**Background**

We sell motion components by catalogue to builders of small machines, to laboratories and to workshops. They keep asking for a ready-made toothed-belt linear axis for pick-and-place and handling work. They fit their own motor, switches and controls. Our trade is cutting, machining and assembling aluminium profile. We cut no gears, and one fitter builds each axis with hand tools and a small press.

**Goals**

- Usable stroke of 800 mm, lying level.
- Carry 30 kg at up to 2 m/s, with a feed force of 350 N.
- Need no more than 6 N m at the input.
- Take 3,050 N on the middle of the tool plate, pressing down or pulling up, for at least 4,000 km.
- Let the buyer put the motor on either side, at either end.
- Hold a buyer's shock absorber at each end and withstand its 3,000 N.
- Let a technician change the belt with hand tools.

**Constraints**

- 1,500 a year, at a middle price: cost counts, but not before life and accuracy.
- At most 1,300 mm long, 150 mm wide with the motor mount, and 90 mm high.
- At most 11 kg without the motor.
- Motor or gearbox of 60 mm frame: 50 mm pilot, four M4 on a 70 mm circle, shaft 14 x 30 mm.
- Shock absorbers have an M16 x 1 thread; common hydraulic ones are 75 mm long.
- The carriage takes our existing tool plates: M5 threads at 46 x 33 and 78 x 33 mm, and two 9 mm centring sleeves 40 mm apart.
- The axis bolts to a machine base with M5 slot nuts. Proximity switches are 5 mm wide.
- Dry indoor use with some dust. Pulleys must be covered, and dropped screws must not fall into the axis.

## Design

**What the loads ask for**

Three loads set the sizes. The feed force of 350 N moves 30 kg at about 11 m/s². The guide carries 3,050 N. A stop from 2 m/s holds 0.5 × 30 × 2² = 60 J, which over 20 mm of absorber travel makes the 3,000 N in the brief.

The belt is given, and the speed bears that out. A 16 mm screw with 20 mm lead would turn at 6,000 rpm for 2 m/s, and over a metre it whirls at roughly 2,000.

**Rail beside the belt**

My first thought is a rail above the belt, on the centre line. The upper run's back lies 51 mm above the base, and the clamp that grips the belt needs 12 mm above that. A wall, a 14 mm ball unit and a 12.5 mm carriage plate then bring it to about 92 mm, over the limit of 90. So the rail goes beside the belt: rail centre 19 mm behind the beam's middle, belt 14.5 mm in front. The carriage top comes to 79 mm.

One ball unit of 7.1 kN would last 50 × (7.1 / 3.05)³ = 630 km. Two share the load at 1,525 N each and last 50 × (7,100 / 1,525)³ = 5,000 km. But the feed force pulls 33.5 mm beside the rail. With the units close together, at 64 mm centres, it would add 350 × 33.5 / 64 = 183 N to each and leave about 3,600 km. So the units, 59.5 mm long, stand at 130 mm centres, which sets the carriage length at 190 mm. The price of a single 24 mm rail is weakness in roll. I expect to allow about 36 N m there, to be tested, against 1,525 × 0.130 = 198 N m in pitch.

The length adds up from the stroke: 800, 1 mm of reserve at each end, the carriage, 30 mm at each end for the part of an absorber that stands out of its holder, two 47 mm stop holders and two 3 mm gaps make a beam of 1,152 mm.

**A beam that does most of the work**

The beam is a 6063-T6 extrusion, 83 mm wide and 54 mm high. At this volume one die pays for the slots, the belt chamber and the screw bores in every metre. The 20 mm belt runs under the lips of a 16 mm slot and so closes it against dropped screws. The return run passes through the front chamber. Only the rail seat and the ends need milling, as an extruded face is not straight enough for a ball rail. The seat has a 1.5 mm shoulder to align the rail.

The rail is held by 29 M4 screws in a steel nut bar in a groove below. A stainless strip covers their heads.

**Pulley, torque and a motor on any face**

Thirty teeth of 3 mm pitch give 90 mm a turn and a pitch radius of 14.3 mm. The torque is 350 × 0.0143 = 5.0 N m, plus an estimated 0.4 for friction. Forty teeth would need about 7.1 N m, over the limit. Twenty-four would leave a radius of 9.8 mm under the grooves, less than the 10.5 mm of the shaft's seat. At 2 m/s the pulley turns at 1,330 rpm, so the buyer will want a geared servo.

A shaft that sticks out would fix the motor's side. I use a hollow one with a 16 mm bore, ending 6.5 mm below the housing's face on both sides. A bought jaw coupling, rated 12.5 N m, spreads a mandrel in that bore. All four drive faces are alike, and caps close the three that are not used. The coupling housing and a milled 6061-T6 flange carry the motor.

We cut no gears, so the pulley is a slice of toothed 6061 bar, pressed on a stainless shaft. The drive pulley pulls on its shaft with at most 2 × 350 + 350 = 1,050 N, or 525 N on each of two 6804 bearings, which are rated at about 4 kN.

The housings are slices of one extrusion, milled. The belt loop is in the way when the pulley goes in. I recess the bore to 39 mm between the bearing seats. With the 2.3 mm belt lying back against the recess, about 34 mm stays open and the 32 mm bearings pass. No press fit has to be opened for a belt change.

**Gripping the belt through a narrow slot**

The clamp must pass a 16 mm mouth while the belt below is 20 mm wide. A C-shaped body, 14.4 mm wide, reaches down through the slot. A toothed plate as wide as the belt lies inside it, locked by a set screw. At 700 N the eight belt teeth shear at 700 / (8 × 2 × 20) = 2.2 MPa. The body is investment cast in stainless steel, since its hook and slit would be slow to mill; the plate is sawn from a toothed extrusion.

An M5 screw draws each clamp into the carriage and sets the tension. The belt pulls 7.7 mm below that screw, which makes 5.4 N m of tipping. Ribs on the clamp, running in grooves of the carriage with 0.06 mm of play, take it, so the screw is mainly pulled.

**Stopping 30 kg at the rail's end**

A holder that only grips the rail in its 45-degree grooves would need 3,000 / (2 × 1.41 × 0.15) = 7 kN at each claw, and its two M5 screws give about 4 kN there. I let the claws only locate it and hold it down. Two heels, 3 mm deep, stand on the pulley housing and pass the blow on, with about 22 MPa on their faces on average and 38 MPa on the narrower one. They straddle the plastic insert that covers the belt pocket, which stays 1.2 mm clear.

The blow then tries to tip the housing off the beam. With three screws 7 mm above the base and one at 39 mm, the top one takes about 3,000 × 63 × 39 / (3 × 7² + 39²) = 4.4 kN, and more because the blow lies to one side of it. That would be 310 MPa in an M5, which 5 N m preloads to only about 5 kN, so the joint might open at the top. A stop that gives way lets 30 kg fly on, so the top screw is an M6, preloaded to about 7.5 kN with 9 N m; the blow makes 220 MPa in it. The other three are M5. The beam leaves only 1.5 mm of wall beside the M6 thread at the thinnest, so the joint needs a test.

**Building it and opening it again**

Nut bar, rail, ball units and carriage go on first. The belt is threaded while both ends of the beam are open; its clamps are locked outside and slid along the slot. Then come the housings, dowelled and screwed, and the pulleys from the side. The tension screws, inserts, caps, holders and motor kit follow.

To change a belt, the motor kit and the holders come off and the tension screws come out. Then slack is fed in through the window under each insert, and the pulleys are drawn before the housings, because each shaft hides the top housing screw. It takes only hand tools, but it is a long job.

No cables belong to the axis. The buyer's switches drop into slots with 5.3 mm mouths, and two M4 holes in the carriage's side take a flag. Rubber wipers seal the ball units, and a flush nipple at each end of the carriage greases them.

**Check against the brief**

- Stroke: 800 mm is met with hydraulic absorbers 75 mm long. The housing stands behind them, so they project 75 − 47 = 28 mm forward. Without the 30 mm kept for that at each end, about 745 mm would be left; with it, they meet the carriage 3 mm beyond the stroke. A rubber buffer that ends level with its holder has nothing to give, so it won't stop 30 kg from 2 m/s.
- Size: met, at 1,290 x 131 x 81 mm over plugs, flange and sleeves, against limits of 1,300 x 150 x 90. With the motor kit on the two faces where its housing stands out, the length is 1,295 mm. Ball units 10 mm further apart would make that 1,305 mm, over the limit.
- Mass: about 10.4 kg by estimate, of the 11 allowed; to be weighed.
- 30 kg, 2 m/s and 350 N: the drive is sized for it; the belt's rating at 700 N is to be confirmed and tested.
- Input torque: 5.4 N m against 6, met if friction stays below 6 − 5.0 = 1.0; to be tested.
- Guide load and life: not shown yet. A central load alone gives 5,000 km. If all 350 N of feed force act all the way, each unit bears 350 × 33.5 / 130 = 90 N more and lasts 50 × (7,100 / 1,615)³ = 4,200 km. That is little to spare. A push at the carriage top, 28.7 mm above the belt's pull, adds 350 × 28.7 / 130 = 77 N to one unit; always on the same one, it leaves 3,700 km, short of the 4,000. How often buyers push like that is to be asked; if nearly always, the guide must become stronger. The carriage also bends between the units, which loads their ends. Its stiffness, and what the bending costs in life, are to be worked out and tested; a thicker plate has 9 mm of height to grow into. Pulling up, eight M3 screws hold the carriage with 3,050 / 8 = 381 N each if they share evenly; how the bending shares it out belongs in the same sum.
- Motor on any of four faces: met, and the 60 mm frame fits. On two of them the coupling housing sits with its slope toward the beam and stands out 6 mm at the end.
- Stop load of 3,000 N: the holders have the M16 x 1 thread; their strength is to be tested, above all at the top housing screw and at the guide. The absorber pushes 32.5 mm beside the rail and twists the guide with 3,000 × 0.0325 = 98 N m. Units at 64 mm centres could take no more than that, and any payload sits higher than the absorber and adds to it. At 130 mm I allow 198 N m. That still keeps the centre of 30 kg within (198 − 98) / 3,000 = 0.033 m above the absorber, or 20 mm above the carriage, so taller payloads of 30 kg miss the 2 m/s. That stays open: either a lower catalogue speed is agreed for them, or the guide must become stronger. With the centre 100 mm above the carriage the stop may push with 198 / (0.0325 + 0.113) = 1,360 N, which over the same 20 mm allows 2 × √(1,360 / 3,000), or 1.3 m/s.
- Belt change with hand tools: met.
- Tool plates, slot nuts and switches: met, with M5 threads at 46 x 33 and 78 x 33 mm, 9 mm sleeves 40 mm apart, and slot mouths of 5.2 mm for the M5 nuts and 5.3 mm for the 5 mm switches.
- Covers: met for the pulleys, and the belt keeps dropped screws out. Its back can still be touched through the slot. It and the carriage can trap a finger at the holder, so our manual demands a guard round the travel that stops the motor when opened.
- Dust: the ball units are wiped, the belt is not sealed; to be tested.
- Accuracy: no figure is shown; straightness of travel and repeatability are to be measured.
- Price: not costed; due before release.

The belt can be driven backwards. Anyone who stands the axis upright needs a motor with a brake.

design.py (build123d, millimetres) builds the pieces and their assembly, and ends with product, the parts list, where each made piece names the folder of its shop programs. Its other words: bodies: what moves as one, the first standing still; joins: how the copies of a body hold; joints: a tree, each at 0 in the pose drawn; flexible: thin and springy; stops: copies that meet at the end of a range; couples: gears, screws, belts and cables; order: each copy with the way it comes from, and how far; show: about six seconds of the product at work; in_place: wound, tied or threaded where it sits; carries: the load of its use; yearly: how many are made in a year; spec: the ratings, loads, sizes and flows of such a product; tools: tool points with their payload. Part 1 of 2:

FILE: design.py
"""Toothed-belt linear axis, size 80, 800 mm stroke, with shock absorber holders and an axial motor kit."""

import math

from build123d import *


# Screws: head diameter of ISO 4762, key size, coarse pitch, clearance hole, counterbore
HEAD_D = {3: 5.5, 4: 7, 5: 8.5, 6: 10}
KEY = {3: 2.5, 4: 3, 5: 4, 6: 5}
PITCH = {3: 0.5, 4: 0.7, 5: 0.8, 6: 1}
CLEAR = {3: 3.4, 4: 4.5, 5: 5.5, 6: 6.6}
CBORE = {3: 6, 4: 8, 5: 10, 6: 11}
DRILL_POINT = 118
LEAD_IN = 0.5

# Layout
STROKE = 800
RESERVE = 1  # beyond the stroke, at each end
CARRIAGE_X = 101  # from mid-stroke
CARRIAGE_L = 190
HOLDER_L = 47
HOLDER_GAP = 3  # to the pulley housing, bridged by the holder's heels
ABSORBER_OUT = 30  # kept free before each holder: a shock absorber 75 long stands out of it by 28
HOLDER_X = STROKE / 2 + RESERVE + ABSORBER_OUT + CARRIAGE_L / 2 + HOLDER_L / 2
BEAM_END = HOLDER_X + HOLDER_L / 2 + HOLDER_GAP
BEAM_L = 2 * BEAM_END
BELT_Y = -14.5
RAIL_Y = 19
AXIS_Z = 36

# Beam
BEAM_W = 83
BEAM_TOP_W = 69
BEAM_H = 54
LEDGE_Z = 37
LEDGE_CHAMFER = 1.5
DIE_R = 0.4  # corners of extruded sections
WALL = 2.5
WEB = 3
T_SLOT = (5.2, 1.8, 11.5, 6.4)  # size 5 slot for M5 slot nuts: mouth, lip, chamber, depth
SIDE_SLOT_Z = 20.5
BASE_SLOT_PITCH = 40
SENSOR_SLOT = (5.3, 1.2, 6.5, 5.4)  # size 8 slot: proximity switches 5 wide drop in through its mouth
SENSOR_R = 0.25  # corners of its lips
SENSOR_Z = (40.2, 49)  # the far side has the lower one only
BELT_SLOT = (16, 2.2, 22, 17)
NUT_SLOT = (5, 3, 10.6, 8.5)
SEAT_Z = 52.5
SEAT_RELIEF = 0.5  # beside the rail, opposite its shoulder
PORTS = [(-33.5, 7), (0, 7), (33.5, 7)]  # for the M5 housing screws
TOP_PORT = (RAIL_Y, 39)  # for an M6: a blow on the holder pulls hardest here
PORT_BOSS = 4.5
PORT_THREAD = 16
DOWELS = [(-37, 31.5), (37, 31.5)]
DOWEL_D, DOWEL_L = 4, 12
DOWEL_PRESS_D, DOWEL_SLIP_D, DOWEL_HOLE = 3.97, 4.03, 8  # reamed in the beam and in the housing

# Wide miniature ball rail, size 12, with two long ball units: 7.1 kN each gives 5000 km under the rated load
RAIL_W, RAIL_H = 24, 8.5
RAIL_CHAMFER = 0.6
TRACK_Z, TRACK_DEPTH, TRACK_MOUTH, TRACK_FLOOR = 5.5, 1, 2.8, 0.8
RAIL_PITCH, RAIL_HOLES, RAIL_SINK = 40, 29, 4.5  # the standard drilling of this rail
STRIP_L, STRIP_W, STRIP_T, STRIP_R = BEAM_L - 2, 17, 0.3, 1
STRIP_SEAM = 0.1  # filled flush by the strip's adhesive
NUT_BAR_L, NUT_BAR_W, NUT_BAR_T = BEAM_L - 2, 10, 4
BLOCK_L, BLOCK_STEEL_L, BLOCK_W, BLOCK_H, BLOCK_GAP = 59.5, 45.9, 40, 14, 3  # the length is over both wipers
BLOCK_PITCH = 130
BLOCK_HOLES = (14, 28)  # the standard 28 x 28, with a third pair of M3 midway
BLOCK_THREAD = 4
BLOCK_PLAY = 0.15
RETURN_W, RETURN_H = 39.8, 10.7  # ball return caps
WIPER_T, WIPER_LIP_T, WIPER_LIP, WIPER_PLAY = 1.5, 0.5, 0.05, 0.4  # a rubber lip presses on the rail at both ends of each unit
WIPER_SCREWS, WIPER_SCREW_Z, WIPER_SCREW_D, WIPER_HEAD_D, WIPER_KEY = 32, 9.5, 2, 3.8, 1.3
RAIL_TOP = SEAT_Z + RAIL_H
BLOCK_TOP = SEAT_Z + BLOCK_H
DATUM_Y = RAIL_Y - BLOCK_W / 2  # the units' reference side

# Carriage
CARRIAGE_FRONT, CARRIAGE_BACK = -30.5, 41.5
CARRIAGE_BOTTOM, CARRIAGE_TOP = 55, 79
PAD_EDGE, PAD_STEP = -6, 0.4
CARRIAGE_SHOULDER = [(-18, 77), (CARRIAGE_FRONT, 72.5)]
UNDER_RELIEF_W, UNDER_RELIEF = 16, 1.5  # over the rail: the ball units bear beside it
KEEL_W, KEEL_L, KEEL_Z = 14, 102, 52  # takes the tension screws
CLAMP_POCKET_W, CLAMP_POCKET_Z, CLAMP_POCKET_R = 15, 63.5, 3.5
WAY_W, WAY_H, WAY_R, WAY_STOP = 18, 2, 6, 0.5  # grooves for the clamps' ribs, level with the tension screws
HOLLOW_X, HOLLOW_L, HOLLOW_W, HOLLOW_Z = 70, 34, 14, 74  # over each clamp, to keep the moving mass down
LOAD_HOLES_X, LOAD_HOLES_Y = (46, 78), 33  # M5, for the payload
SLEEVE_PITCH, SLEEVE_D, SLEEVE_DEPTH = 40, 9, 2.1  # 9 H7 seats for centring sleeves, over M6
SLEEVE_L, SLEEVE_BORE, SLEEVE_CHAMFER = 4, 6.4, 0.3
BLOCK_SINK = 3.5
FLAG_PITCH, FLAG_Z = 148, 60.5  # M4, for a switch flag
NIPPLE_D, NIPPLE_L, NIPPLE_Y, NIPPLE_Z = 3, 3.5, -4, 61
NIPPLE_HOLE, GREASE_D, GREASE_X = 7, 2, 90.6
O_RING_BORE, O_RING_CORD, O_RING_SEAT_D, O_RING_SEAT = 2.5, 1, 4.7, 0.65  # squeezed 25% between the shoulder and the return cap

# Belt: round-tooth 3M, and its clamps
BELT_PITCH, BELT_W, BELT_TEETH = 3, 20, 802
BELT_BACK, BELT_LAND = 0.8, 0.38  # outside and inside the pitch line
BELT_TOOTH = [(0.4, 1.15), (0.8, 0.65), (1, 0)]  # half a tooth: along the belt, below the land
PULLEY_TEETH = 30
LEAD = PULLEY_TEETH * BELT_PITCH
PITCH_R = LEAD / (2 * math.pi)
BELT_TOP = AXIS_Z + PITCH_R + BELT_BACK
TENSION_Z, TENSION_THREAD = 58, 14
CLAMP_X, CLAMP_L, CLAMP_W = 59, 36, 14.4  # before tensioning: 350 N draws each clamp 2.5 further in, of 5.9 that it can go
CLAMP_UP, CLAMP_DOWN = 12, 13  # from the belt's back
CLAMP_SEAT, CLAMP_TONGUE = 30, 2.1  # the tension screw's head bears here, over a tongue that backs the belt
CLAMP_SPINE, CLAMP_SLIT, CLAMP_R = 8.5, 6.2, 1
CLAMP_RIB_X, CLAMP_RIB_W, CLAMP_RIB_T = 2.5, 17.4, WAY_H - 0.06  # the ribs take the belt's tipping moment, so the screw is only pulled
CLAMP_MOUTH = 2.9  # over the hook that takes the belt's pull from the plate
LOCKING_L = 6
PLATE_TEETH, PLATE_T, PLATE_GROOVE_W, PLATE_GROOVE_H = 8, 4.5, 2.1, 1.25  # as wide as the belt
PLATE_SEAT_D, PLATE_SEAT = 4.2, 0.5
PLATE_L = PLATE_TEETH * BELT_PITCH

# Pulley: a ring of 3M toothed bar, pressed on a hollow shaft that runs in two 6804 bearings
PULLEY_D, PULLEY_FACE = 2 * (PITCH_R - BELT_LAND), 21
GROOVE_DEPTH, GROOVE_R, GROOVE_FLANK, TOOTH_R = 1.28, 0.88, 9, 0.3  # the round 3M groove, with rounded tips
PULLEY_BORE, PULLEY_PRESS, PULLEY_CHAMFER = 21, 0.05, 0.3  # H7 on a ground seat: at its loosest it holds 17 N m
SHAFT_BORE = 16  # H7, for the coupling's mandrel
SHAFT_FRONT = 21  # from the belt's middle
SHAFT_BACK = SHAFT_FRONT - 2 * BELT_Y  # both ends lie equally deep in the housing, so the motor kit fits either side
SHAFT_TAIL_D = 19.8  # the rear bearing slips over it
BEARING_BORE, BEARING_D, BEARING_W, BEARING_SPLIT = 20, 32, 7, 24
JOURNAL_D = BEARING_BORE + 0.01  # k5, ground
GUIDE_D, GUIDE_T, GUIDE_HUB_D, GUIDE_L, GUIDE_BORE, GUIDE_CHAMFER = 31, 1, 23, 1.5, 20.1, 0.2
CLIP_T, CLIP_B, CLIP_GAP, CLIP_HOLE = 1.15, 2.4, 7, 1.2  # of constant section: it has no lugs, and touches the outer ring only
CLIP_GROOVE_D, CLIP_GROOVE_W = 33.7, 1.3  # DIN 472 groove for a 32 bore
BEARING_AT = PULLEY_FACE / 2 + GUIDE_L
CLIP_AT = BEARING_AT + BEARING_W
CLIP_GROOVE_AT = CLIP_AT + CLIP_T / 2

# Pulley housings
HOUSING_IN, HOUSING_OUT = 37, 31  # from the pulley's axis
HOUSING_W, HOUSING_H, HOUSING_END_H = 84, 64, 57.5
HOUSING_FLAT = 26  # of the top, before it falls away
HOUSING_R = 1
AXIS_X = BEAM_END + HOUSING_IN
SEAT_D = BEARING_D + 0.01  # H7: the pulley slides out with its bearings
PILOT_D, PILOT_DEPTH = 48, 4  # drive face: 48 H7 recess and four M5
DRIVE_HOLES, DRIVE_THREAD = (48, 35), 11
RIM_D, RIM_DEPTH = 51, 1  # leaves room for a blade to lift the cap
CATCH_D, CATCH_W = 49.2, 1.3
RELIEF_D, RELIEF_Y = 44, 9  # room to fit the rear circlip, and for a coupling
POCKET_W, POCKET_Z, POCKET_R = 23, (17, 57), 4.5
LOOP_D = 39  # the slack belt lies back in this recess, so the pulley goes in and out with both its bearings
WINDOW_X, WINDOW_L, WINDOW_W, WINDOW_R = 19, 26, 13, 3.5
HOUSING_GRIP = 12  # under the heads of the housing screws
FOOT_PITCH, FOOT_Z, FOOT_THREAD = 40, 9, 8  # M5, for a foot bracket

# Insert and cap
INSERT_L, INSERT_W, INSERT_T, INSERT_NOSE = 66, 26, 1.8, 26
APRON_Z = 54.5
LEG_L, LEG_T, LEG_H, BARB, BARB_LAND = 16, 1.3, 9.5, 0.6, 0.2
RIB_W, RIB_H = 5, 3
SNAP_PLAY, DRAFT = 0.15, 1
CAP_D, CAP_T = 50, 1.3
CAP_SKIRT_D, CAP_SKIRT_H, CAP_R = 47.6, 3.8, 0.35
LUG_D, LUG_W, LUG_Z = 48.9, 10, -3.2  # two lugs, ramped at 45 degrees both ways

# Shock absorber holders
HOLDER_FRONT, HOLDER_SEAM, HOLDER_BACK = -35, 23, 41.5
HOLDER_BOTTOM, HOLDER_TOP = 54.5, 78
HOLDER_CROWN, HOLDER_EDGE_Z = -4, 70.5
HOLDER_PLAY = 0.5  # round the rail
CLAW = 0.7  # into the rail's ball track
HEEL_Z, HEEL_SETBACK, HEEL_SPAN = 63, 2, 27  # a heel on each side of the insert passes a blow to the pulley housing
JAW_GAP, JAW_HEEL_Z = 1.2, 73.5
JAW_SCREW_PITCH, JAW_SCREW_Z, JAW_SINK, JAW_THREAD = 26, 67.5, 8, 11.5
ABSORBER_D, ABSORBER_PITCH, ABSORBER_Y, ABSORBER_Z = 16, 1, -13.5, 66
SLIT_Z, SLIT_W = 64.5, 0.8
PINCH_Y, PINCH_SEAT_Z = -28, 67

# Motor kit
KIT_L, KIT_BORE = 33, 44  # takes a motor shaft of 14 x 30
KIT_SPIGOT, FLANGE_SPIGOT, SPIGOT_PLAY = 3.5, 2, 0.04
ACCESS_D = CBORE[6]  # for the key to the coupling's clamp screw
PLUG_HEAD_D, PLUG_HEAD_T, PLUG_L, PLUG_RIB, PLUG_WALL = 13, 0.8, 5, 0.15, 1.2  # shuts that hole, and the way to each top housing screw
FLANGE_W, FLANGE_T, FLANGE_CORNER, FLANGE_SINK, FLANGE_CHAMFER = 64, 14, 4, 5.5, 1
MOTOR_PILOT, MOTOR_PCD, MOTOR_THREAD = 50, 70, 4  # face of a 60 frame servo or gearbox: 50 H7 pilot, four M4 on a 70 circle
FLANGE_CBORE, NOTCH_W = 9, 8

# Jaw coupling, size 14, with an expanding mandrel
HUB_D, HUB_L, HUB_GAP, MOTOR_SHAFT = 30, 11, 13, 14
JAW_ANGLE, SPIDER_D, SPIDER_BORE, SPIDER_T = 50, 14, 10, 10
MANDREL_L, MANDREL_SLIT, CONE_D, CONE_TIP_D, CONE_L = 20, 1, 13, 10, 8
MANDREL_SEAT, HUB_SCREW_R = 5, 10.5
HUB_SCREW_AT = 1.5 * HUB_L + HUB_GAP
COUPLING_Y = BELT_Y - SHAFT_FRONT
ACCESS_Z = HUB_SCREW_AT - COUPLING_Y - HOUSING_W / 2

BELT_GAP = 4 * AXIS_X + LEAD - BELT_TEETH * BELT_PITCH  # between the belt's ends
PLATE_X = BELT_GAP / 2 + PLATE_L / 2
RAIL_SCREWS_X = [(k - (RAIL_HOLES - 1) / 2) * RAIL_PITCH for k in range(RAIL_HOLES)]
ON_BASE = (Align.CENTER, Align.CENTER, Align.MIN)
UP, DOWN, LEFT, RIGHT, FRONT, BACK = (0, 0, 1), (0, 0, -1), (-1, 0, 0), (1, 0, 0), (0, -1, 0), (0, 1, 0)
SIDES = (-1, 1)


def facing(point, way):
    """The place at a point whose z axis looks that way."""
    return Plane(point, z_dir=way).location


def grid(along, across):
    return [(i * along / 2, j * across / 2) for i in SIDES for j in SIDES]


def drill_depth(thread, length):
    return length + 2 * PITCH[thread]


def blind_hole(d, depth, thread=None):
    """A drilled hole down from z = 0 with its point; a tapped one has its thread's diameter to that depth."""
    core, full = (d - PITCH[d], drill_depth(d, depth)) if thread else (d, depth)
    point = core / 2 / math.tan(math.radians(DRILL_POINT / 2))
    wall = [(d / 2, -depth), (core / 2, -depth)] if thread else []
    with BuildPart(mode=Mode.PRIVATE) as hole:
        with BuildSketch(Plane.XZ):
            Polygon((0, 0), (0, -full - point), (core / 2, -full), *wall[::-1], (d / 2, 0), align=None)
        revolve(axis=Axis.Z)
    return hole.part


def slot_shape(mouth, lip, chamber, depth):
    """An undercut slot, open toward +y at the origin."""
    with BuildSketch(mode=Mode.PRIVATE) as slot:
        Rectangle(mouth, 2 * lip)
        with Locations((0, -(lip + depth) / 2)):
            Rectangle(chamber, depth - lip)
    return slot.sketch


def beam_section():
    half, top = BEAM_W / 2, BEAM_TOP_W / 2
    side = [(half, 0), (half, LEDGE_Z - LEDGE_CHAMFER), (half - LEDGE_CHAMFER, LEDGE_Z), (top, LEDGE_Z), (top, BEAM_H)]
    floor, inner = T_SLOT[3] + WALL, half - T_SLOT[3] - WALL
    slot_in, slot_out = [BASE_SLOT_PITCH / 2 + s * (T_SLOT[2] / 2 + WALL) for s in SIDES]
    eaves, boss_top = LEDGE_Z - WALL, PORTS[1][1] + PORT_BOSS
    lower = [(WEB / 2, boss_top + PORT_BOSS - WEB / 2), (PORT_BOSS, boss_top), (PORT_BOSS, WALL), (slot_in, WALL), (slot_in, floor),
             (slot_out, floor), (inner, floor + inner - slot_out), (inner, eaves - WALL), (inner - WALL, eaves)]
    column, nut_wall = RAIL_Y - PORT_BOSS, RAIL_Y - NUT_SLOT[2] / 2 - WALL
    with BuildSketch() as section:
        Polygon(*side, *[(-y, z) for y, z in side[::-1]], align=None)
        with Locations(*[Location((s * half, SIDE_SLOT_Z), -90 * s) for s in SIDES], *[Location((s * BASE_SLOT_PITCH / 2, 0), 180) for s in SIDES]):
            add(slot_shape(*T_SLOT), mode=Mode.SUBTRACT)
        with Locations(*[Location((-top, z), 90) for z in SENSOR_Z], Location((top, SENSOR_Z[0]), -90)):
            add(slot_shape(*SENSOR_SLOT), mode=Mode.SUBTRACT)
        with Locations((BELT_Y, BEAM_H)):
            add(slot_shape(*BELT_SLOT), mode=Mode.SUBTRACT)
        with Locations((RAIL_Y, SEAT_Z)):
            add(slot_shape(*NUT_SLOT), mode=Mode.SUBTRACT)
        # the front chamber takes the belt's return run
        Polygon(*[(-y, z) for y, z in [*lower, (WEB / 2, eaves)][::-1]], align=None, mode=Mode.SUBTRACT)
        Polygon(*lower, (column, eaves), (nut_wall, eaves + column - nut_wall), (nut_wall, SEAT_Z - WALL), (WEB / 2, SEAT_Z - WALL), align=None, mode=Mode.SUBTRACT)
        corners = [v for v in section.vertices() if abs(v.X - RAIL_Y) > NUT_SLOT[0] or v.Y < SEAT_Z]
        lips = [v for v in corners if abs(abs(v.X) - top) < 2 * SENSOR_SLOT[1] and eaves < v.Y < BEAM_H]
        fillet(lips, SENSOR_R)
        fillet([section.vertices().sort_by_distance(v)[0] for v in corners if v not in lips], DIE_R)
        with Locations(*PORTS):
            Circle((5 - PITCH[5]) / 2, mode=Mode.SUBTRACT)
        with Locations(TOP_PORT):
            Circle((6 - PITCH[6]) / 2, mode=Mode.SUBTRACT)
    return section.sketch


def make_beam():
    with BuildPart() as beam:
        extrude(Plane.YZ * beam_section(), amount=BEAM_END, both=True)
        with Locations((0, RAIL_Y - SEAT_RELIEF / 2, SEAT_Z)):  # the rail's seat, with its shoulder at the back
            Box(BEAM_L, RAIL_W + SEAT_RELIEF, BEAM_H - SEAT_Z, align=ON_BASE, mode=Mode.SUBTRACT)
        with Locations(*[facing((s * BEAM_END, y, z), (s, 0, 0)) for s in SIDES for y, z in PORTS]):
            Hole(5 / 2, PORT_THREAD)
        with Locations(*[facing((s * BEAM_END, *TOP_PORT), (s, 0, 0)) for s in SIDES]):
            Hole(6 / 2, PORT_THREAD)
        with Locations(*[facing((s * BEAM_END, y, z), (s, 0, 0)) for s in SIDES for y, z in DOWELS]):
            add(blind_hole(DOWEL_PRESS_D, DOWEL_HOLE), mode=Mode.SUBTRACT)
    return beam.part


def make_nut_bar():
    with BuildPart() as bar:
        Box(NUT_BAR_L, NUT_BAR_W, NUT_BAR_T)
        with GridLocations(RAIL_PITCH, 0, RAIL_HOLES, 1):
            Hole(4 / 2)
    return bar.part


def rail_section(play=0):
    w, h = RAIL_W / 2 + play, RAIL_H + play
    side = [(w, -play), (w, TRACK_Z - TRACK_MOUTH / 2), (w - TRACK_DEPTH, TRACK_Z - TRACK_FLOOR / 2), (w - TRACK_DEPTH, TRACK_Z + TRACK_FLOOR / 2),
            (w, TRACK_Z + TRACK_MOUTH / 2), (w, h - RAIL_CHAMFER), (w - RAIL_CHAMFER, h)]
    with BuildSketch(mode=Mode.PRIVATE) as section:
        Polygon(*side, *[(-y, z) for y, z in side[::-1]], align=None)
    return section.sketch


def make_rail():
    with BuildPart() as rail:
        extrude(Plane.YZ * rail_section(), amount=BEAM_END - LEAD_IN, both=True)
        with Locations((0, 0, RAIL_H)):
            Box(BEAM_L, STRIP_W + 2 * STRIP_SEAM, 2 * STRIP_T, mode=Mode.SUBTRACT)  # recess for the cover strip
            with GridLocations(RAIL_PITCH, 0, RAIL_HOLES, 1):
                CounterBoreHole(CLEAR[4] / 2, CBORE[4] / 2, RAIL_SINK)
    return rail.part


def make_rail_strip():
    with BuildPart() as strip:
        with BuildSketch():
            RectangleRounded(STRIP_L, STRIP_W, STRIP_R)
        extrude(amount=STRIP_T)
    return strip.part


def wiper_screw_head():
    """The countersunk head of a wiper's screw, standing on the return cap."""
    sink = (WIPER_HEAD_D - WIPER_SCREW_D) / 2
    with BuildPart(mode=Mode.PRIVATE) as head:
        with BuildSketch(Plane.XZ):
            Polygon((0, 0), (WIPER_SCREW_D / 2, 0), (WIPER_SCREW_D / 2, WIPER_T - sink), (WIPER_HEAD_D / 2, WIPER_T), (0, WIPER_T), align=None)
        revolve(axis=Axis.Z)
    return head.part


def make_ball_unit():
    caps = BLOCK_L - 2 * WIPER_T
    screws = [facing((x, y, WIPER_SCREW_Z), (x, 0, 0)) for x, y in grid(caps, WIPER_SCREWS)]
    with BuildPart() as block:
        with Locations((0, 0, BLOCK_GAP)):
            Box(BLOCK_STEEL_L, BLOCK_W, BLOCK_H - BLOCK_GAP, align=ON_BASE)
            Box(caps, RETURN_W, RETURN_H, align=ON_BASE)
        extrude(Plane.YZ * rail_section(BLOCK_PLAY), amount=BLOCK_L, both=True, mode=Mode.SUBTRACT)
        with Locations((0, 0, BLOCK_H)), GridLocations(*BLOCK_HOLES, 3, 2):
            Hole(3 / 2, BLOCK_THREAD)
        with Locations(*screws):
            add(wiper_screw_head())
        with BuildSketch(*[Plane(screw).offset(WIPER_T) for screw in screws]):
            RegularPolygon(WIPER_KEY / 2, 6, major_radius=False)
        extrude(amount=-WIPER_T / 2, mode=Mode.SUBTRACT)
        # grease ports toward the shoulder: both come moulded shut, and only the one at the O-ring is pierced
        with Locations(*[facing((s * (GREASE_X - BLOCK_PITCH / 2), -RETURN_W / 2, NIPPLE_Z - SEAT_Z), FRONT) for s in SIDES]):
            Hole(GREASE_D / 2, GREASE_D)
    return block.part


def make_wiper():
    """The ball unit's end seal, rubber on a steel core. It lies on its inner face; y is the height above the rail's seat."""
    with BuildPart() as wiper:
        with BuildSketch():
            with Locations((0, BLOCK_GAP + RETURN_H / 2)):
                RectangleRounded(RETURN_W, RETURN_H, DIE_R)
            add(rail_section(-WIPER_LIP), mode=Mode.SUBTRACT)
        extrude(amount=WIPER_T)
        extrude(rail_section(WIPER_PLAY), amount=WIPER_T - WIPER_LIP_T, dir=UP, mode=Mode.SUBTRACT)
        with Locations(*[(s * WIPER_SCREWS / 2, WIPER_SCREW_Z) for s in SIDES]):
            add(wiper_screw_head(), mode=Mode.SUBTRACT)
    return wiper.part


def carriage_section():
    pad_foot = (PAD_EDGE, CARRIAGE_TOP - PAD_STEP)
    with BuildSketch() as section:
        with BuildLine():
            Polyline(CARRIAGE_SHOULDER[1], (CARRIAGE_FRONT, CARRIAGE_BOTTOM), (DATUM_Y, CARRIAGE_BOTTOM), (DATUM_Y, BLOCK_TOP), (CARRIAGE_BACK, BLOCK_TOP),
                     (CARRIAGE_BACK, CARRIAGE_TOP), (PAD_EDGE, CARRIAGE_TOP), pad_foot)
            ThreePointArc(pad_foot, *CARRIAGE_SHOULDER)
        make_face()
        with Locations((BELT_Y, KEEL_Z)):
            Rectangle(KEEL_W, CARRIAGE_BOTTOM - KEEL_Z, align=(Align.CENTER, Align.MIN))
        with Locations((RAIL_Y, BLOCK_TOP)):
            Rectangle(UNDER_RELIEF_W, 2 * UNDER_RELIEF, mode=Mode.SUBTRACT)
        fillet([v for v in section.vertices() if v.Y < BLOCK_TOP - 1 or v.X == CARRIAGE_FRONT or BLOCK_TOP < v.Y <= BLOCK_TOP + UNDER_RELIEF], DIE_R)
    return section.sketch


BLOCK_SCREWS = [(s * (BLOCK_PITCH / 2 + k * BLOCK_HOLES[0]), RAIL_Y + t * BLOCK_HOLES[1] / 2) for s in SIDES for k in range(2) for t in SIDES]
LOAD_HOLES = [(x, RAIL_Y + y) for pitch in LOAD_HOLES_X for x, y in grid(pitch, LOAD_HOLES_Y)]
SLEEVES = [(s * SLEEVE_PITCH / 2, RAIL_Y) for s in SIDES]


def make_carriage():
    plate = CARRIAGE_TOP - BLOCK_TOP
    with BuildPart() as carriage:
        extrude(Plane.YZ * carriage_section(), amount=CARRIAGE_L / 2, both=True)
        with BuildSketch(Plane.XY.offset(CLAMP_POCKET_Z)):  # pockets for the belt clamps
            with GridLocations(KEEL_L + CARRIAGE_L / 2, 0, 2, 1), Locations((0, BELT_Y)):
                RectangleRounded(CARRIAGE_L / 2, CLAMP_POCKET_W, CLAMP_POCKET_R)
        extrude(amount=KEEL_Z - CLAMP_POCKET_Z, mode=Mode.SUBTRACT)
        with BuildSketch(Plane.XY.offset(TENSION_Z)):  # grooves for their ribs
            with GridLocations(KEEL_L + 2 * WAY_STOP + CARRIAGE_L / 2, 0, 2, 1), Locations((0, BELT_Y)):
                RectangleRounded(CARRIAGE_L / 2, WAY_W, WAY_R)
        extrude(amount=WAY_H / 2, both=True, mode=Mode.SUBTRACT)
        with BuildSketch(Plane.XY.offset(HOLLOW_Z)):
            with GridLocations(2 * HOLLOW_X, 0, 2, 1), Locations((0, BELT_Y)):
                RectangleRounded(HOLLOW_L, HOLLOW_W, CLAMP_POCKET_R)
        extrude(amount=CLAMP_POCKET_Z - HOLLOW_Z, mode=Mode.SUBTRACT)
        with Locations((0, 0, CARRIAGE_TOP)):
            with Locations(*BLOCK_SCREWS):
                CounterBoreHole(CLEAR[3] / 2, CBORE[3] / 2, BLOCK_SINK, plate)
            with Locations(*LOAD_HOLES):
                Hole(5 / 2, plate)
            with Locations(*SLEEVES):
                CounterBoreHole(6 / 2, SLEEVE_D / 2, SLEEVE_DEPTH, plate)
        for s in SIDES:
            with Locations(facing((s * KEEL_L / 2, BELT_Y, TENSION_Z), (s, 0, 0))):
                add(blind_hole(5, TENSION_THREAD, thread=True), mode=Mode.SUBTRACT)
            with Locations(facing((s * FLAG_PITCH / 2, CARRIAGE_FRONT, FLAG_Z), FRONT)):
                Hole(4 / 2, BELT_Y - CARRIAGE_FRONT)
            with Locations(facing((s * CARRIAGE_L / 2, NIPPLE_Y, NIPPLE_Z), (s, 0, 0))):
                add(blind_hole(NIPPLE_D, NIPPLE_HOLE), mode=Mode.SUBTRACT)
            with Locations(facing((s * GREASE_X, DATUM_Y, NIPPLE_Z), BACK)):  # grease way to the ball unit's port, with its O-ring's seat
                CounterBoreHole(GREASE_D / 2, O_RING_SEAT_D / 2, O_RING_SEAT, DATUM_Y - NIPPLE_Y)
    return carriage.part


def make_o_ring():
    with BuildPart() as ring:
        Torus((O_RING_BORE + O_RING_CORD) / 2, O_RING_CORD / 2)
    return ring.part


def make_centring_sleeve():
    with BuildPart() as sleeve:
        Cylinder(SLEEVE_D / 2 - 0.005, SLEEVE_L, align=ON_BASE)  # h7
        chamfer(sleeve.edges().filter_by(GeomType.CIRCLE), SLEEVE_CHAMFER)
        Hole(SLEEVE_BORE / 2)
    return sleeve.part


def make_nipple():
    with BuildPart() as nipple:
        Cylinder(NIPPLE_D / 2 + 0.01, NIPPLE_L, align=(Align.CENTER, Align.CENTER, Align.MAX))
        CounterSinkHole(0.5, 1.2)
    return nipple.part


def belt_point(s, h):
    """The point s along the belt from its right-hand end, and h outside its pitch line."""
    run, wrap, r = 2 * AXIS_X, LEAD / 2, PITCH_R + h
    s = (s + AXIS_X + CARRIAGE_X + BELT_GAP / 2) % (2 * (run + wrap))
    side = 1 if s < run + wrap else -1
    s %= run + wrap
    turn = max(s - run, 0) / PITCH_R
    return side * (min(s, run) - AXIS_X + r * math.sin(turn)), side * r * math.cos(turn)


def make_belt():
    length, r = BELT_TEETH * BELT_PITCH, PITCH_R + BELT_BACK
    tooth = [(-u, depth) for u, depth in BELT_TOOTH[::-1]] + BELT_TOOTH
    teeth = [belt_point((k + 0.5) * BELT_PITCH + u, -BELT_LAND - depth) for k in range(BELT_TEETH) for u, depth in tooth]
    start, end = belt_point(0, BELT_BACK), belt_point(length, BELT_BACK)
    with BuildLine() as back:
        Line(start, (AXIS_X, r))
        ThreePointArc((AXIS_X, r), (AXIS_X + r, 0), (AXIS_X, -r))
        Line((AXIS_X, -r), (-AXIS_X, -r))
        ThreePointArc((-AXIS_X, -r), (-AXIS_X - r, 0), (-AXIS_X, r))
        Line((-AXIS_X, r), end)
    inside = Wire.make_polygon([end, belt_point(length, -BELT_LAND), *teeth[::-1], belt_point(0, -BELT_LAND), start], close=False)
    with BuildPart() as belt:
        extrude(Face(Wire([*back.edges(), *inside.edges()])), amount=BELT_W, dir=UP, clean=False)
    return belt.part


def clamp_section():
    """x runs from the spine toward the open end; y = 0 is the belt's back."""
    hook = PLATE_X + PLATE_L / 2 - CLAMP_X
    with BuildSketch() as section:
        Polygon((0, -CLAMP_DOWN), (CLAMP_L, -CLAMP_DOWN), (CLAMP_L, CLAMP_TONGUE), (CLAMP_SEAT, CLAMP_TONGUE), (CLAMP_SEAT, CLAMP_UP), (0, CLAMP_UP), align=None)
        with Locations((CLAMP_SPINE, 0)):
            Rectangle(hook - CLAMP_SPINE, CLAMP_SLIT, align=(Align.MIN, Align.MAX), mode=Mode.SUBTRACT)
            Rectangle(CLAMP_L, CLAMP_MOUTH, align=(Align.MIN, Align.MAX), mode=Mode.SUBTRACT)
        fillet([v for v in section.vertices() if v.X in (0, CLAMP_L) or v.Y == CLAMP_UP], CLAMP_R)
        fillet([v for v in section.vertices() if v.X in (CLAMP_SPINE, hook) or (v.X, v.Y) == (CLAMP_SEAT, CLAMP_TONGUE)], DIE_R)
    return section.sketch


def clamp_ribs(stock=0):
    """Seen from the side, with a lead-in at the end that enters the carriage first."""
    with BuildSketch(mode=Mode.PRIVATE) as ribs:
        with Locations((CLAMP_RIB_X, TENSION_Z - BELT_TOP)):
            Rectangle(CLAMP_SEAT - CLAMP_RIB_X, CLAMP_RIB_T + 2 * stock, align=(Align.MIN, Align.CENTER))
        chamfer(ribs.vertices().group_by(Axis.X)[0], LEAD_IN + stock)
    return ribs.sketch


def make_clamp_body():
    with BuildPart() as clamp:
        extrude(Plane.XZ * clamp_section(), amount=CLAMP_W / 2, both=True)
        extrude(Plane.XZ * clamp_ribs(), amount=CLAMP_RIB_W / 2, both=True)
        with Locations(facing((CLAMP_SEAT, 0, TENSION_Z - BELT_TOP), RIGHT)):
            Hole(CLEAR[5] / 2, CLAMP_SEAT)
        with Locations(facing((PLATE_X - CLAMP_X, 0, -CLAMP_DOWN), DOWN)):
            Hole(4 / 2, CLAMP_DOWN - CLAMP_SLIT)
    return clamp.part


def plate_section():
    with BuildSketch() as section:
        Rectangle(PLATE_L, PLATE_T, align=(Align.CENTER, Align.MAX))
        with GridLocations(BELT_PITCH, 0, PLATE_TEETH, 1):
            SlotOverall(2 * PLATE_GROOVE_H, PLATE_GROOVE_W, rotation=90, mode=Mode.SUBTRACT)
    return section.sketch


def make_clamp_plate():
    with BuildPart() as plate:
        extrude(Plane.XZ * plate_section(), amount=BELT_W / 2, both=True)
        with Locations(facing((0, 0, -PLATE_T), DOWN)):  # seat for the locking screw
            Hole(PLATE_SEAT_D / 2, PLATE_SEAT)
    return plate.part


def pulley_section():
    """Outline of the toothed bar."""
    flank = math.radians(GROOVE_FLANK)
    foot = (GROOVE_R - GROOVE_DEPTH - GROOVE_R * math.sin(flank), GROOVE_R * math.cos(flank))
    mouth = (0, foot[1] - foot[0] * math.tan(flank))
    with BuildSketch() as groove:
        with BuildLine():
            Polyline(foot, mouth, (mouth[0], -mouth[1]), (foot[0], -foot[1]))
            ThreePointArc((foot[0], -foot[1]), (-GROOVE_DEPTH, 0), foot)
        make_face()
    with BuildSketch() as section:
        Circle(PULLEY_D / 2)
        with PolarLocations(PULLEY_D / 2, PULLEY_TEETH):
            add(groove.sketch, mode=Mode.SUBTRACT)
        fillet([v for v in section.vertices() if math.hypot(v.X, v.Y) > PULLEY_D / 2 - TOOTH_R], TOOTH_R)
    return section.sketch


def make_pulley():
    with BuildPart() as pulley:
        extrude(pulley_section(), amount=PULLEY_FACE / 2, both=True)
        with Locations(*[facing((0, 0, s * PULLEY_FACE / 2), (0, 0, s)) for s in SIDES]):
            CounterSinkHole(PULLEY_BORE / 2, PULLEY_BORE / 2 + PULLEY_CHAMFER, PULLEY_FACE, 90)
    return pulley.part


def make_pulley_shaft():
    """z = 0 is the belt's middle; the long end points away from the belt side."""
    tail, journal, seat, face = SHAFT_TAIL_D / 2, JOURNAL_D / 2, (PULLEY_BORE + PULLEY_PRESS) / 2, PULLEY_FACE / 2
    with BuildPart() as shaft:
        with BuildSketch(Plane.XZ):
            Polygon((0, -SHAFT_BACK), (tail - LEAD_IN, -SHAFT_BACK), (tail, LEAD_IN - SHAFT_BACK), (tail, -SHAFT_FRONT), (journal, LEAD_IN - SHAFT_FRONT),
                    (journal, -face), (seat - PULLEY_CHAMFER, -face), (seat, PULLEY_CHAMFER - face), (seat, face), (journal, face),
                    (journal, SHAFT_FRONT - LEAD_IN), (journal - LEAD_IN, SHAFT_FRONT), (0, SHAFT_FRONT), align=None)
        revolve(axis=Axis.Z)
        with Locations(facing((0, 0, SHAFT_FRONT), UP), facing((0, 0, -SHAFT_BACK), DOWN)):
            CounterSinkHole(SHAFT_BORE / 2, SHAFT_BORE / 2 + LEAD_IN, SHAFT_FRONT + SHAFT_BACK, 90)
    return shaft.part


def make_belt_flange():
    with BuildPart() as flange:
        Cylinder(GUIDE_D / 2, GUIDE_T, align=ON_BASE)
        Cylinder(GUIDE_HUB_D / 2, GUIDE_L, align=ON_BASE)  # bears on the inner ring only
        with Locations(facing((0, 0, 0), DOWN)):  # the chamfer clears the root of the shaft's shoulder
            CounterSinkHole(GUIDE_BORE / 2, GUIDE_BORE / 2 + GUIDE_CHAMFER, GUIDE_L, 90)
    return flange.part


def make_bearing_inner():
    with BuildPart() as ring:
        Cylinder(BEARING_SPLIT / 2 - 0.1, BEARING_W, align=ON_BASE)
        Hole(BEARING_BORE / 2)
    return ring.part


def make_bearing_outer():
    with BuildPart() as ring:
        Cylinder(BEARING_D / 2, BEARING_W, align=ON_BASE)
        chamfer(ring.edges().filter_by(GeomType.CIRCLE), 0.3)
        Hole(BEARING_SPLIT / 2 + 0.05)
    return ring.part


def make_circlip():
    inside, across = CLIP_GROOVE_D / 2 - CLIP_B, CLIP_GAP / 2 + 1.5 * CLIP_HOLE
    with BuildPart() as ring:
        with BuildSketch():
            Circle(CLIP_GROOVE_D / 2)
            Circle(inside, mode=Mode.SUBTRACT)
            Rectangle(CLIP_GAP, CLIP_GROOVE_D, align=(Align.CENTER, Align.MAX), mode=Mode.SUBTRACT)
            with Locations(*[(s * across, -math.sqrt(inside**2 - across**2)) for s in SIDES]):  # notches for the pliers
                Circle(CLIP_HOLE / 2, mode=Mode.SUBTRACT)
        extrude(amount=CLIP_T)
    return ring.part


def housing_section(rise=0, rounded=True):
    """Outline of the housings' extrusion: the pulley's axis at x = 0, the beam toward +x."""
    crest = (HOUSING_IN - HOUSING_FLAT, HOUSING_H + rise)
    with BuildSketch(mode=Mode.PRIVATE) as section:
        with BuildLine():
            Polyline((-HOUSING_OUT, HOUSING_END_H + rise), (-HOUSING_OUT, 0), (HOUSING_IN, 0), (HOUSING_IN, HOUSING_H + rise), crest)
            TangentArc(crest, (-HOUSING_OUT, HOUSING_END_H + rise), tangent=(-1, 0))
        make_face()
        if rounded:
            fillet([v for v in section.vertices() if v.X != crest[0]], HOUSING_R)
    return section.sketch


def make_idler_housing():
    with BuildPart() as housing:
        extrude(Plane.XZ * housing_section(), amount=HOUSING_W / 2, both=True)
        with Locations(facing((0, BELT_Y, AXIS_Z), BACK)):  # bearing bore, recess for the belt's loop and circlip grooves
            Hole(SEAT_D / 2)
            Cylinder(LOOP_D / 2, POCKET_W, mode=Mode.SUBTRACT)
            with Locations(*[(0, 0, s * CLIP_GROOVE_AT) for s in SIDES]):
                Cylinder(CLIP_GROOVE_D / 2, CLIP_GROOVE_W, mode=Mode.SUBTRACT)
        with Locations(facing((0, HOUSING_W / 2, AXIS_Z), BACK)):
            Hole(RELIEF_D / 2, HOUSING_W / 2 - RELIEF_Y)
        for s in SIDES:  # a drive face on each side
            with Locations(facing((0, s * HOUSING_W / 2, AXIS_Z), (0, s, 0))):
                CounterBoreHole(PILOT_D / 2, RIM_D / 2, RIM_DEPTH, PILOT_DEPTH)
                with Locations((0, 0, -PILOT_DEPTH)):
                    Cylinder(CATCH_D / 2, CATCH_W, align=ON_BASE, mode=Mode.SUBTRACT)
            with Locations(*[facing((x, s * HOUSING_W / 2, AXIS_Z + z), (0, s, 0)) for x, z in grid(*DRIVE_HOLES)]):
                add(blind_hole(5, DRIVE_THREAD, thread=True), mode=Mode.SUBTRACT)
        # lead-ins at both ends of each bearing seat
        for y, way in ((PILOT_DEPTH - HOUSING_W / 2, FRONT), (BELT_Y - POCKET_W / 2, BACK), (BELT_Y + POCKET_W / 2, FRONT), (RELIEF_Y, BACK)):
            with Locations(facing((0, y, AXIS_Z), way)):
                Cone(SEAT_D / 2, SEAT_D / 2 + LEAD_IN, LEAD_IN, align=(Align.CENTER, Align.CENTER, Align.MAX), mode=Mode.SUBTRACT)
        with BuildSketch(Plane.YZ):  # belt pocket
            with Locations((BELT_Y, sum(POCKET_Z) / 2)):
                RectangleRounded(POCKET_W, POCKET_Z[1] - POCKET_Z[0], POCKET_R)
        extrude(amount=HOUSING_IN, mode=Mode.SUBTRACT)
        with BuildSketch(Plane.XY.offset(HOUSING_H)):  # window under the insert
            with Locations((WINDOW_X, BELT_Y)):
                RectangleRounded(WINDOW_L, WINDOW_W, WINDOW_R)
        extrude(amount=POCKET_Z[1] - HOUSING_H, mode=Mode.SUBTRACT)
        with Locations(*[facing((-HOUSING_OUT, y, z), LEFT) for y, z in PORTS]):
            CounterBoreHole(CLEAR[5] / 2, CBORE[5] / 2, HOUSING_OUT + HOUSING_IN - HOUSING_GRIP)
        with Locations(facing((-HOUSING_OUT, *TOP_PORT), LEFT)):
            CounterBoreHole(CLEAR[6] / 2, CBORE[6] / 2, HOUSING_OUT + HOUSING_IN - HOUSING_GRIP)
        with Locations(*[facing((-HOUSING_OUT, s * FOOT_PITCH / 2, FOOT_Z), LEFT) for s in SIDES]):
            add(blind_hole(5, FOOT_THREAD, thread=True), mode=Mode.SUBTRACT)
        with Locations(*[facing((HOUSING_IN, y, z), RIGHT) for y, z in DOWELS]):
            add(blind_hole(DOWEL_SLIP_D, DOWEL_HOLE), mode=Mode.SUBTRACT)
    return housing.part


def make_drive_housing():
    with BuildPart() as housing:
        add(mirror(make_idler_housing(), about=Plane.YZ, mode=Mode.PRIVATE))
    return housing.part


def make_insert():
    """Built on the housing that it covers, with the belt's middle at y = 0."""
    nose, leg_y = HOUSING_IN - INSERT_L + INSERT_NOSE, WINDOW_W / 2 - SNAP_PLAY
    catch, tip, root, barb = POCKET_Z[1], HOUSING_H - LEG_H, leg_y - LEG_T / 2, leg_y + BARB
    lead_in = [(root, tip), (leg_y - BARB / 2, tip), (barb, catch - BARB - BARB_LAND)]
    hook, ramp = [(barb, catch - SNAP_PLAY), (root, catch - SNAP_PLAY)], [(barb, catch - BARB), (root, catch + LEG_T / 2)]
    with BuildPart() as insert:
        with BuildSketch():
            with Locations((nose, 0)):
                Ellipse(INSERT_NOSE, INSERT_W / 2)
                Rectangle(HOUSING_IN - nose, INSERT_W, align=(Align.MIN, Align.CENTER))
        extrude(amount=HOUSING_H + INSERT_T)
        with BuildSketch(Plane.XZ):
            add(housing_section(INSERT_T, rounded=False))
            add(housing_section(rounded=False), mode=Mode.SUBTRACT)
        extrude(amount=INSERT_W, both=True, mode=Mode.INTERSECT)
        with BuildSketch(Plane.XY.offset(HOUSING_H)):  # apron over the mouth of the belt pocket
            with Locations((HOUSING_IN, 0)):
                Rectangle(INSERT_T, INSERT_W, align=(Align.MIN, Align.CENTER))
        apron = insert.pending_faces[0]
        extrude(amount=APRON_Z - HOUSING_H, taper=DRAFT)
        extrude(apron, amount=INSERT_T)
        fillet(insert.edges().filter_by(Axis.Y).group_by(Axis.Z)[-1].sort_by(Axis.X)[-1], 1)
        with BuildSketch(Plane.XY.offset(HOUSING_H)):  # snap legs
            with Locations(*[(WINDOW_X, s * root) for s in SIDES]):
                Rectangle(LEG_L, LEG_T)
        extrude(amount=-LEG_H, taper=DRAFT)
        with BuildSketch(Plane.YZ.offset(WINDOW_X)):  # one barb hooks, the other lets go when its side is prised up
            for s, back in zip(SIDES, (hook, ramp)):
                Polygon(*[(s * y, z) for y, z in [*lead_in, *back][::s]], align=None)
        extrude(amount=LEG_L / 2 - 1, both=True)
        with Locations((WINDOW_X + WINDOW_L / 2 - SNAP_PLAY, 0, HOUSING_H)):  # rib against the window's end
            Box(LEG_T, RIB_W, RIB_H, align=(Align.MAX, Align.CENTER, Align.MAX))
    return insert.part


def make_cap():
    skirt, inner, lug = CAP_SKIRT_D / 2, CAP_SKIRT_D / 2 - CAP_T, LUG_D / 2
    root, tip = LUG_Z + lug - skirt, -CAP_SKIRT_H
    with BuildPart() as cap:
        with BuildSketch(Plane.XZ):  # the lugs: either lets go when the rim is prised
            Polygon((inner, root), (inner, tip), (skirt, tip), (lug, LUG_Z), (skirt, root), align=None)
        revolve(axis=Axis.Z)
        Box(CAP_D, LUG_W, 2 * PILOT_DEPTH, mode=Mode.INTERSECT)
        with BuildSketch(Plane.XZ) as section:
            Polygon((0, 0), (0, -CAP_T), (inner, -CAP_T), (inner, tip), (skirt, tip), (skirt, -RIM_DEPTH), (CAP_D / 2, -RIM_DEPTH), (CAP_D / 2, 0), align=None)
            fillet([section.vertices().sort_by_distance(corner)[0] for corner in ((inner, -CAP_T), (skirt, -RIM_DEPTH))], CAP_R)
        revolve(axis=Axis.Z)
    return cap.part


def claw(side):
    """Outline up one flank of the rail, with the claw that bears in its ball track."""
    flank, z = RAIL_Y + side * (RAIL_W / 2 + HOLDER_PLAY), SEAT_Z + TRACK_Z
    tip = RAIL_Y + side * (RAIL_W / 2 - CLAW)
    root, nose = TRACK_MOUTH / 2 + HOLDER_PLAY, TRACK_MOUTH / 2 - CLAW
    return [(flank, HOLDER_BOTTOM), (flank, z - root), (tip, z - nose), (tip, z + nose), (flank, z + root), (flank, RAIL_TOP + HOLDER_PLAY)]


def holder_section():
    edge, crown = (HOLDER_FRONT, HOLDER_EDGE_Z), (HOLDER_CROWN, HOLDER_TOP)
    with BuildSketch() as section:
        with BuildLine():
            Polyline(edge, (HOLDER_FRONT, HOLDER_BOTTOM), *claw(-1), (HOLDER_SEAM, RAIL_TOP + HOLDER_PLAY), (HOLDER_SEAM, HOLDER_TOP), crown)
            TangentArc(crown, edge, tangent=(-1, 0))
        make_face()
        fillet([v for v in section.vertices() if v.X in (HOLDER_FRONT, HOLDER_SEAM)], DIE_R)
    return section.sketch


def make_holder():
    """For the drive end: its heels point toward +x."""
    with BuildSketch() as heels:
        add(holder_section())
        with Locations((HOLDER_FRONT + HEEL_SETBACK, HEEL_Z)):
            Rectangle(HOLDER_BACK - HOLDER_FRONT, HEEL_Z, align=(Align.MIN, Align.MAX), mode=Mode.INTERSECT)
        with Locations((BELT_Y, HEEL_Z)):
            Rectangle(HEEL_SPAN, HEEL_Z, mode=Mode.SUBTRACT)
    with BuildPart() as holder:
        extrude(Plane.YZ * holder_section(), amount=HOLDER_L / 2, both=True)
        with Locations(*[facing((s * HOLDER_L / 2, ABSORBER_Y, ABSORBER_Z), (s, 0, 0)) for s in SIDES]):
            CounterSinkHole(ABSORBER_D / 2, ABSORBER_D / 2 + LEAD_IN, HOLDER_L, 90)
        with Locations((0, HOLDER_FRONT, SLIT_Z)):  # the slit and its screw pinch the absorber's thread
            Box(HOLDER_L, ABSORBER_Y - HOLDER_FRONT, SLIT_W, align=(Align.CENTER, Align.MIN, Align.CENTER), mode=Mode.SUBTRACT)
        with Locations((0, PINCH_Y, HOLDER_TOP)):
            CounterBoreHole(CLEAR[5] / 2, CBORE[5] / 2, HOLDER_TOP - PINCH_SEAT_Z, HOLDER_TOP - SLIT_Z)
            Hole(5 / 2)
        with Locations(*[facing((s * JAW_SCREW_PITCH / 2, HOLDER_SEAM, JAW_SCREW_Z), BACK) for s in SIDES]):
            add(blind_hole(5, JAW_THREAD, thread=True), mode=Mode.SUBTRACT)
        extrude(Plane.YZ.offset(HOLDER_L / 2) * heels.sketch, amount=HOLDER_GAP, dir=RIGHT)
    return holder.part


def make_idler_holder():
    with BuildPart() as holder:
        add(mirror(make_holder(), about=Plane.YZ, mode=Mode.PRIVATE))
    return holder.part


def jaw_section():
    relief = HOLDER_SEAM + JAW_GAP
    with BuildSketch() as section:
        Polygon((HOLDER_BACK, HOLDER_BOTTOM), (HOLDER_BACK, HOLDER_TOP), (HOLDER_SEAM, HOLDER_TOP), (HOLDER_SEAM, JAW_HEEL_Z), (relief, JAW_HEEL_Z),
                (relief, RAIL_TOP + HOLDER_PLAY), *claw(1)[::-1], align=None)
        fillet([v for v in section.vertices() if v.X in (HOLDER_BACK, HOLDER_SEAM, relief)], DIE_R)
    return section.sketch


def make_holder_jaw():
    with BuildPart() as jaw:
        extrude(Plane.YZ * jaw_section(), amount=HOLDER_L / 2, both=True)
        with Locations(*[facing((s * JAW_SCREW_PITCH / 2, HOLDER_BACK, JAW_SCREW_Z), BACK) for s in SIDES]):
            CounterBoreHole(CLEAR[5] / 2, CBORE[5] / 2, JAW_SINK)
    return jaw.part

def make_coupling_housing():
    """z runs from the drive face toward the motor."""
    with BuildPart() as kit:
        with BuildSketch():
            with Locations((0, -AXIS_Z)):
                add(mirror(housing_section(), about=Plane.YZ, mode=Mode.PRIVATE))
        extrude(amount=KIT_L, dir=UP)
        with Locations((0, 0, -KIT_SPIGOT)):
            Cylinder((PILOT_D - SPIGOT_PLAY) / 2, KIT_SPIGOT, align=ON_BASE)
        with Locations((0, 0, KIT_L)):
            Cylinder((MOTOR_PILOT - SPIGOT_PLAY) / 2, FLANGE_SPIGOT, align=ON_BASE)
        chamfer([*kit.edges().group_by(Axis.Z)[0], *kit.edges().group_by(Axis.Z)[-1]], LEAD_IN)
        Hole(KIT_BORE / 2)
        with GridLocations(*DRIVE_HOLES, 2, 2):
            Hole(CLEAR[5] / 2)
        with Locations(facing((HOUSING_OUT, HUB_SCREW_R, ACCESS_Z), RIGHT)):
            Hole(ACCESS_D / 2, HOUSING_OUT)
    return kit.part


def make_plug():
    shank, rib = ACCESS_D / 2, ACCESS_D / 2 + PLUG_RIB
    ribs = [point for k in range(1, 4) for point in ((shank - PLUG_RIB, -k * PLUG_L / 4), (rib, -k * PLUG_L / 4))]
    with BuildPart() as plug:
        with BuildSketch(Plane.XZ):
            Polygon((0, 0), (0, PLUG_HEAD_T), (PLUG_HEAD_D / 2, PLUG_HEAD_T), (PLUG_HEAD_D / 2, 0), (shank, 0), *ribs, (shank - LEAD_IN, -PLUG_L),
                    (shank - PLUG_WALL, -PLUG_L), (shank - PLUG_WALL, 0), align=None)
        revolve(axis=Axis.Z)
    return plug.part


NOTCH_ANGLES = [math.degrees(math.atan2(y, x)) for x, y in grid(*DRIVE_HOLES)]
DRIVE_R = math.hypot(*DRIVE_HOLES) / 2


def make_motor_flange():
    with BuildPart() as flange:
        with BuildSketch() as outline:
            Rectangle(FLANGE_W, FLANGE_W)
            chamfer(outline.vertices(), FLANGE_CORNER)
        extrude(amount=FLANGE_T)
        with Locations((0, 0, FLANGE_T)):
            CounterSinkHole(MOTOR_PILOT / 2, MOTOR_PILOT / 2 + FLANGE_CHAMFER, FLANGE_T, 90)
            with GridLocations(*DRIVE_HOLES, 2, 2):
                CounterBoreHole(CLEAR[5] / 2, FLANGE_CBORE / 2, FLANGE_SINK)
            with PolarLocations(MOTOR_PCD / 2, 4, 45):
                Hole(MOTOR_THREAD / 2)
        with BuildSketch(Plane.XY.offset(FLANGE_T)):  # the counterbores open into the pilot
            with Locations(*[Location((0, 0), angle) for angle in NOTCH_ANGLES]):
                Rectangle(DRIVE_R, NOTCH_W, align=(Align.MIN, Align.CENTER))
        extrude(amount=-FLANGE_SINK, mode=Mode.SUBTRACT)
        with Locations(facing((0, 0, 0), DOWN)):
            CounterSinkHole(MOTOR_PILOT / 2, MOTOR_PILOT / 2 + LEAD_IN, FLANGE_T, 90)
    return flange.part


def sectors(angle, count, start, inner):
    with BuildSketch(mode=Mode.PRIVATE) as shape:
        with PolarLocations(0, count, start):
            Polygon((0, 0), *[(HUB_D, s * HUB_D * math.tan(math.radians(angle / 2))) for s in SIDES], align=None)
        Circle(HUB_D / 2, mode=Mode.INTERSECT)
        Circle(inner / 2, mode=Mode.SUBTRACT)
    return shape.sketch


def make_mandrel_hub():
    with BuildPart() as hub:
        with Locations((0, 0, -MANDREL_L)):
            Cylinder(SHAFT_BORE / 2, MANDREL_L, align=ON_BASE)
            chamfer(hub.edges().group_by(Axis.Z)[0], LEAD_IN)
            Cone(CONE_D / 2, CONE_TIP_D / 2, CONE_L, align=ON_BASE, mode=Mode.SUBTRACT)
            Cylinder(CONE_TIP_D / 2, MANDREL_L - MANDREL_SEAT, align=ON_BASE, mode=Mode.SUBTRACT)
            with PolarLocations(0, 2, 0, 180):
                Box(SHAFT_BORE + 1, MANDREL_SLIT, MANDREL_L - MANDREL_SEAT, align=ON_BASE, mode=Mode.SUBTRACT)
        Cylinder(HUB_D / 2, HUB_L, align=ON_BASE)
        with Locations((0, 0, HUB_L)):
            CounterBoreHole(CLEAR[5] / 2, CBORE[5] / 2, HUB_L - MANDREL_SEAT)
        extrude(Plane.XY.offset(HUB_L) * sectors(JAW_ANGLE, 2, 0, SPIDER_D + 1), amount=HUB_L, dir=UP)
    return hub.part


def make_mandrel_cone():
    with BuildPart() as cone:
        Cone(CONE_D / 2, CONE_TIP_D / 2, CONE_L, align=ON_BASE)
        Hole(5 / 2)
    return cone.part


def make_spider():
    with BuildPart() as spider:
        with BuildSketch():
            add(sectors(90 - JAW_ANGLE, 4, 45, SPIDER_BORE))
            Circle(SPIDER_D / 2)
            Circle(SPIDER_BORE / 2, mode=Mode.SUBTRACT)
        extrude(amount=SPIDER_T / 2, both=True)
    return spider.part


def make_clamp_hub():
    with BuildPart() as hub:
        Cylinder(HUB_D / 2, HUB_L, align=ON_BASE)
        Hole(MOTOR_SHAFT / 2)
        Box(MANDREL_SLIT, HUB_D / 2, HUB_L, align=(Align.CENTER, Align.MIN, Align.MIN), mode=Mode.SUBTRACT)
        with Locations(facing((HUB_D / 2, HUB_SCREW_R, HUB_L / 2), RIGHT)):
            CounterBoreHole(CLEAR[3] / 2, CBORE[3] / 2, HUB_D / 2 - MANDREL_SEAT, HUB_D / 2)
            Hole(3 / 2, HUB_D)
        extrude(sectors(JAW_ANGLE, 2, 90, SPIDER_D + 1), amount=HUB_L, dir=DOWN)
    return hub.part


def make_cap_screw(d, length):
    with BuildPart() as screw:
        Cylinder(HEAD_D[d] / 2, d, align=ON_BASE)
        chamfer(screw.edges().group_by(Axis.Z)[-1], d / 12)
        Cylinder(d / 2, length, align=(Align.CENTER, Align.CENTER, Align.MAX))
        chamfer(screw.edges().group_by(Axis.Z)[0], 0.12 * d)
        with BuildSketch(Plane.XY.offset(d)):
            RegularPolygon(KEY[d] / 2, 6, major_radius=False)
        extrude(amount=-0.55 * d, mode=Mode.SUBTRACT)
    return screw.part


def make_locking_screw():
    with BuildPart() as screw:
        Cylinder(4 / 2, LOCKING_L, align=(Align.CENTER, Align.CENTER, Align.MAX))
        chamfer(screw.edges().group_by(Axis.Z)[0], 0.45)
        with BuildSketch():
            RegularPolygon(1, 6, major_radius=False)
        extrude(amount=-2, mode=Mode.SUBTRACT)
    return screw.part


def make_dowel():
    with BuildPart() as dowel:
        Cylinder(DOWEL_D / 2, DOWEL_L, align=ON_BASE)
        chamfer(dowel.edges().filter_by(GeomType.CIRCLE), 0.4)
    return dowel.part


if __name__ == "__main__":
    at_carriage = Location((CARRIAGE_X, 0, 0))
    plate_z = BELT_TOP - BELT_BACK - BELT_LAND
    end_turn = {-1: 180, 1: 0}
    belt_ends = [at_carriage * Location((0, BELT_Y, 0), (0, 0, end_turn[s])) for s in SIDES]
    units = [at_carriage * Location((s * BLOCK_PITCH / 2, RAIL_Y, SEAT_Z)) for s in SIDES]
    unit_ends = [Plane((s * (BLOCK_L / 2 - WIPER_T), 0, 0), x_dir=(0, s, 0), z_dir=(s, 0, 0)).location for s in SIDES]
    o_ring_y = (DATUM_Y - O_RING_SEAT + RAIL_Y - RETURN_W / 2) / 2
    shafts = [Location((s * AXIS_X, BELT_Y, AXIS_Z), (90, 0, 0)) for s in SIDES]
    shaft_ends = [shaft * Location((0, 0, 0), (flip, 0, 0)) for shaft in shafts for flip in (0, 180)]
    # each pulley is turned so that its grooves take the belt's teeth
    end_teeth = [CARRIAGE_X + s * (BELT_GAP + BELT_PITCH) / 2 for s in SIDES]
    tooth_lags = [(s * AXIS_X - tooth) % BELT_PITCH for s, tooth in zip(SIDES, end_teeth)]
    pulley_turns = [90 + lag * 360 / LEAD for lag in tooth_lags]
    holders = [Location((s * HOLDER_X, 0, 0)) for s in SIDES]
    coupling = Location((AXIS_X, COUPLING_Y, AXIS_Z), (90, 0, 0))
    kit = Location((AXIS_X, -HOUSING_W / 2, AXIS_Z), (90, 0, 0))

    ball_unit, wiper, nipple, clamp_body, clamp_plate = make_ball_unit(), make_wiper(), make_nipple(), make_clamp_body(), make_clamp_plate()
    pulley, belt_flange, inner_ring, outer_ring, circlip = make_pulley(), make_belt_flange(), make_bearing_inner(), make_bearing_outer(), make_circlip()
    insert, cap, holder_jaw, dowel = make_insert(), make_cap(), make_holder_jaw(), make_dowel()
    pulley_shaft, o_ring, centring_sleeve, plug = make_pulley_shaft(), make_o_ring(), make_centring_sleeve(), make_plug()
    m3x12, m4x12, m5x12, m5x20, m5x25 = make_cap_screw(3, 12), make_cap_screw(4, 12), make_cap_screw(5, 12), make_cap_screw(5, 20), make_cap_screw(5, 25)
    m5x45, m5x50, m6x25, locking_screw = make_cap_screw(5, 45), make_cap_screw(5, 50), make_cap_screw(6, 25), make_locking_screw()

    assembly = Compound(children=[
        Location((0, 0, 0)) * make_beam(),  # Beam-1
        Location((0, RAIL_Y, SEAT_Z - NUT_SLOT[1] - NUT_BAR_T / 2)) * make_nut_bar(),  # Nut bar-1
        Location((0, RAIL_Y, SEAT_Z)) * make_rail(),  # Rail-1
        *[Location((x, RAIL_Y, RAIL_TOP - RAIL_SINK)) * m4x12 for x in RAIL_SCREWS_X],  # Rail screw
        Location((0, RAIL_Y, RAIL_TOP - STRIP_T)) * make_rail_strip(),  # Rail strip-1
        *[unit * ball_unit for unit in units],  # Ball unit
        *[unit * end * wiper for unit in units for end in unit_ends],  # Wiper
        at_carriage * make_carriage(),  # Carriage-1
        *[at_carriage * Location((x, y, CARRIAGE_TOP - BLOCK_SINK)) * m3x12 for x, y in BLOCK_SCREWS],  # Carriage screw
        *[at_carriage * Location((x, y, CARRIAGE_TOP - SLEEVE_DEPTH)) * centring_sleeve for x, y in SLEEVES],  # Centring sleeve
        *[at_carriage * facing((s * GREASE_X, o_ring_y, NIPPLE_Z), BACK) * o_ring for s in SIDES],  # O-ring
        *[at_carriage * facing((s * CARRIAGE_L / 2, NIPPLE_Y, NIPPLE_Z), (s, 0, 0)) * nipple for s in SIDES],  # Grease nipple
        Location((0, BELT_Y + BELT_W / 2, AXIS_Z), (90, 0, 0)) * make_belt(),  # Belt-1
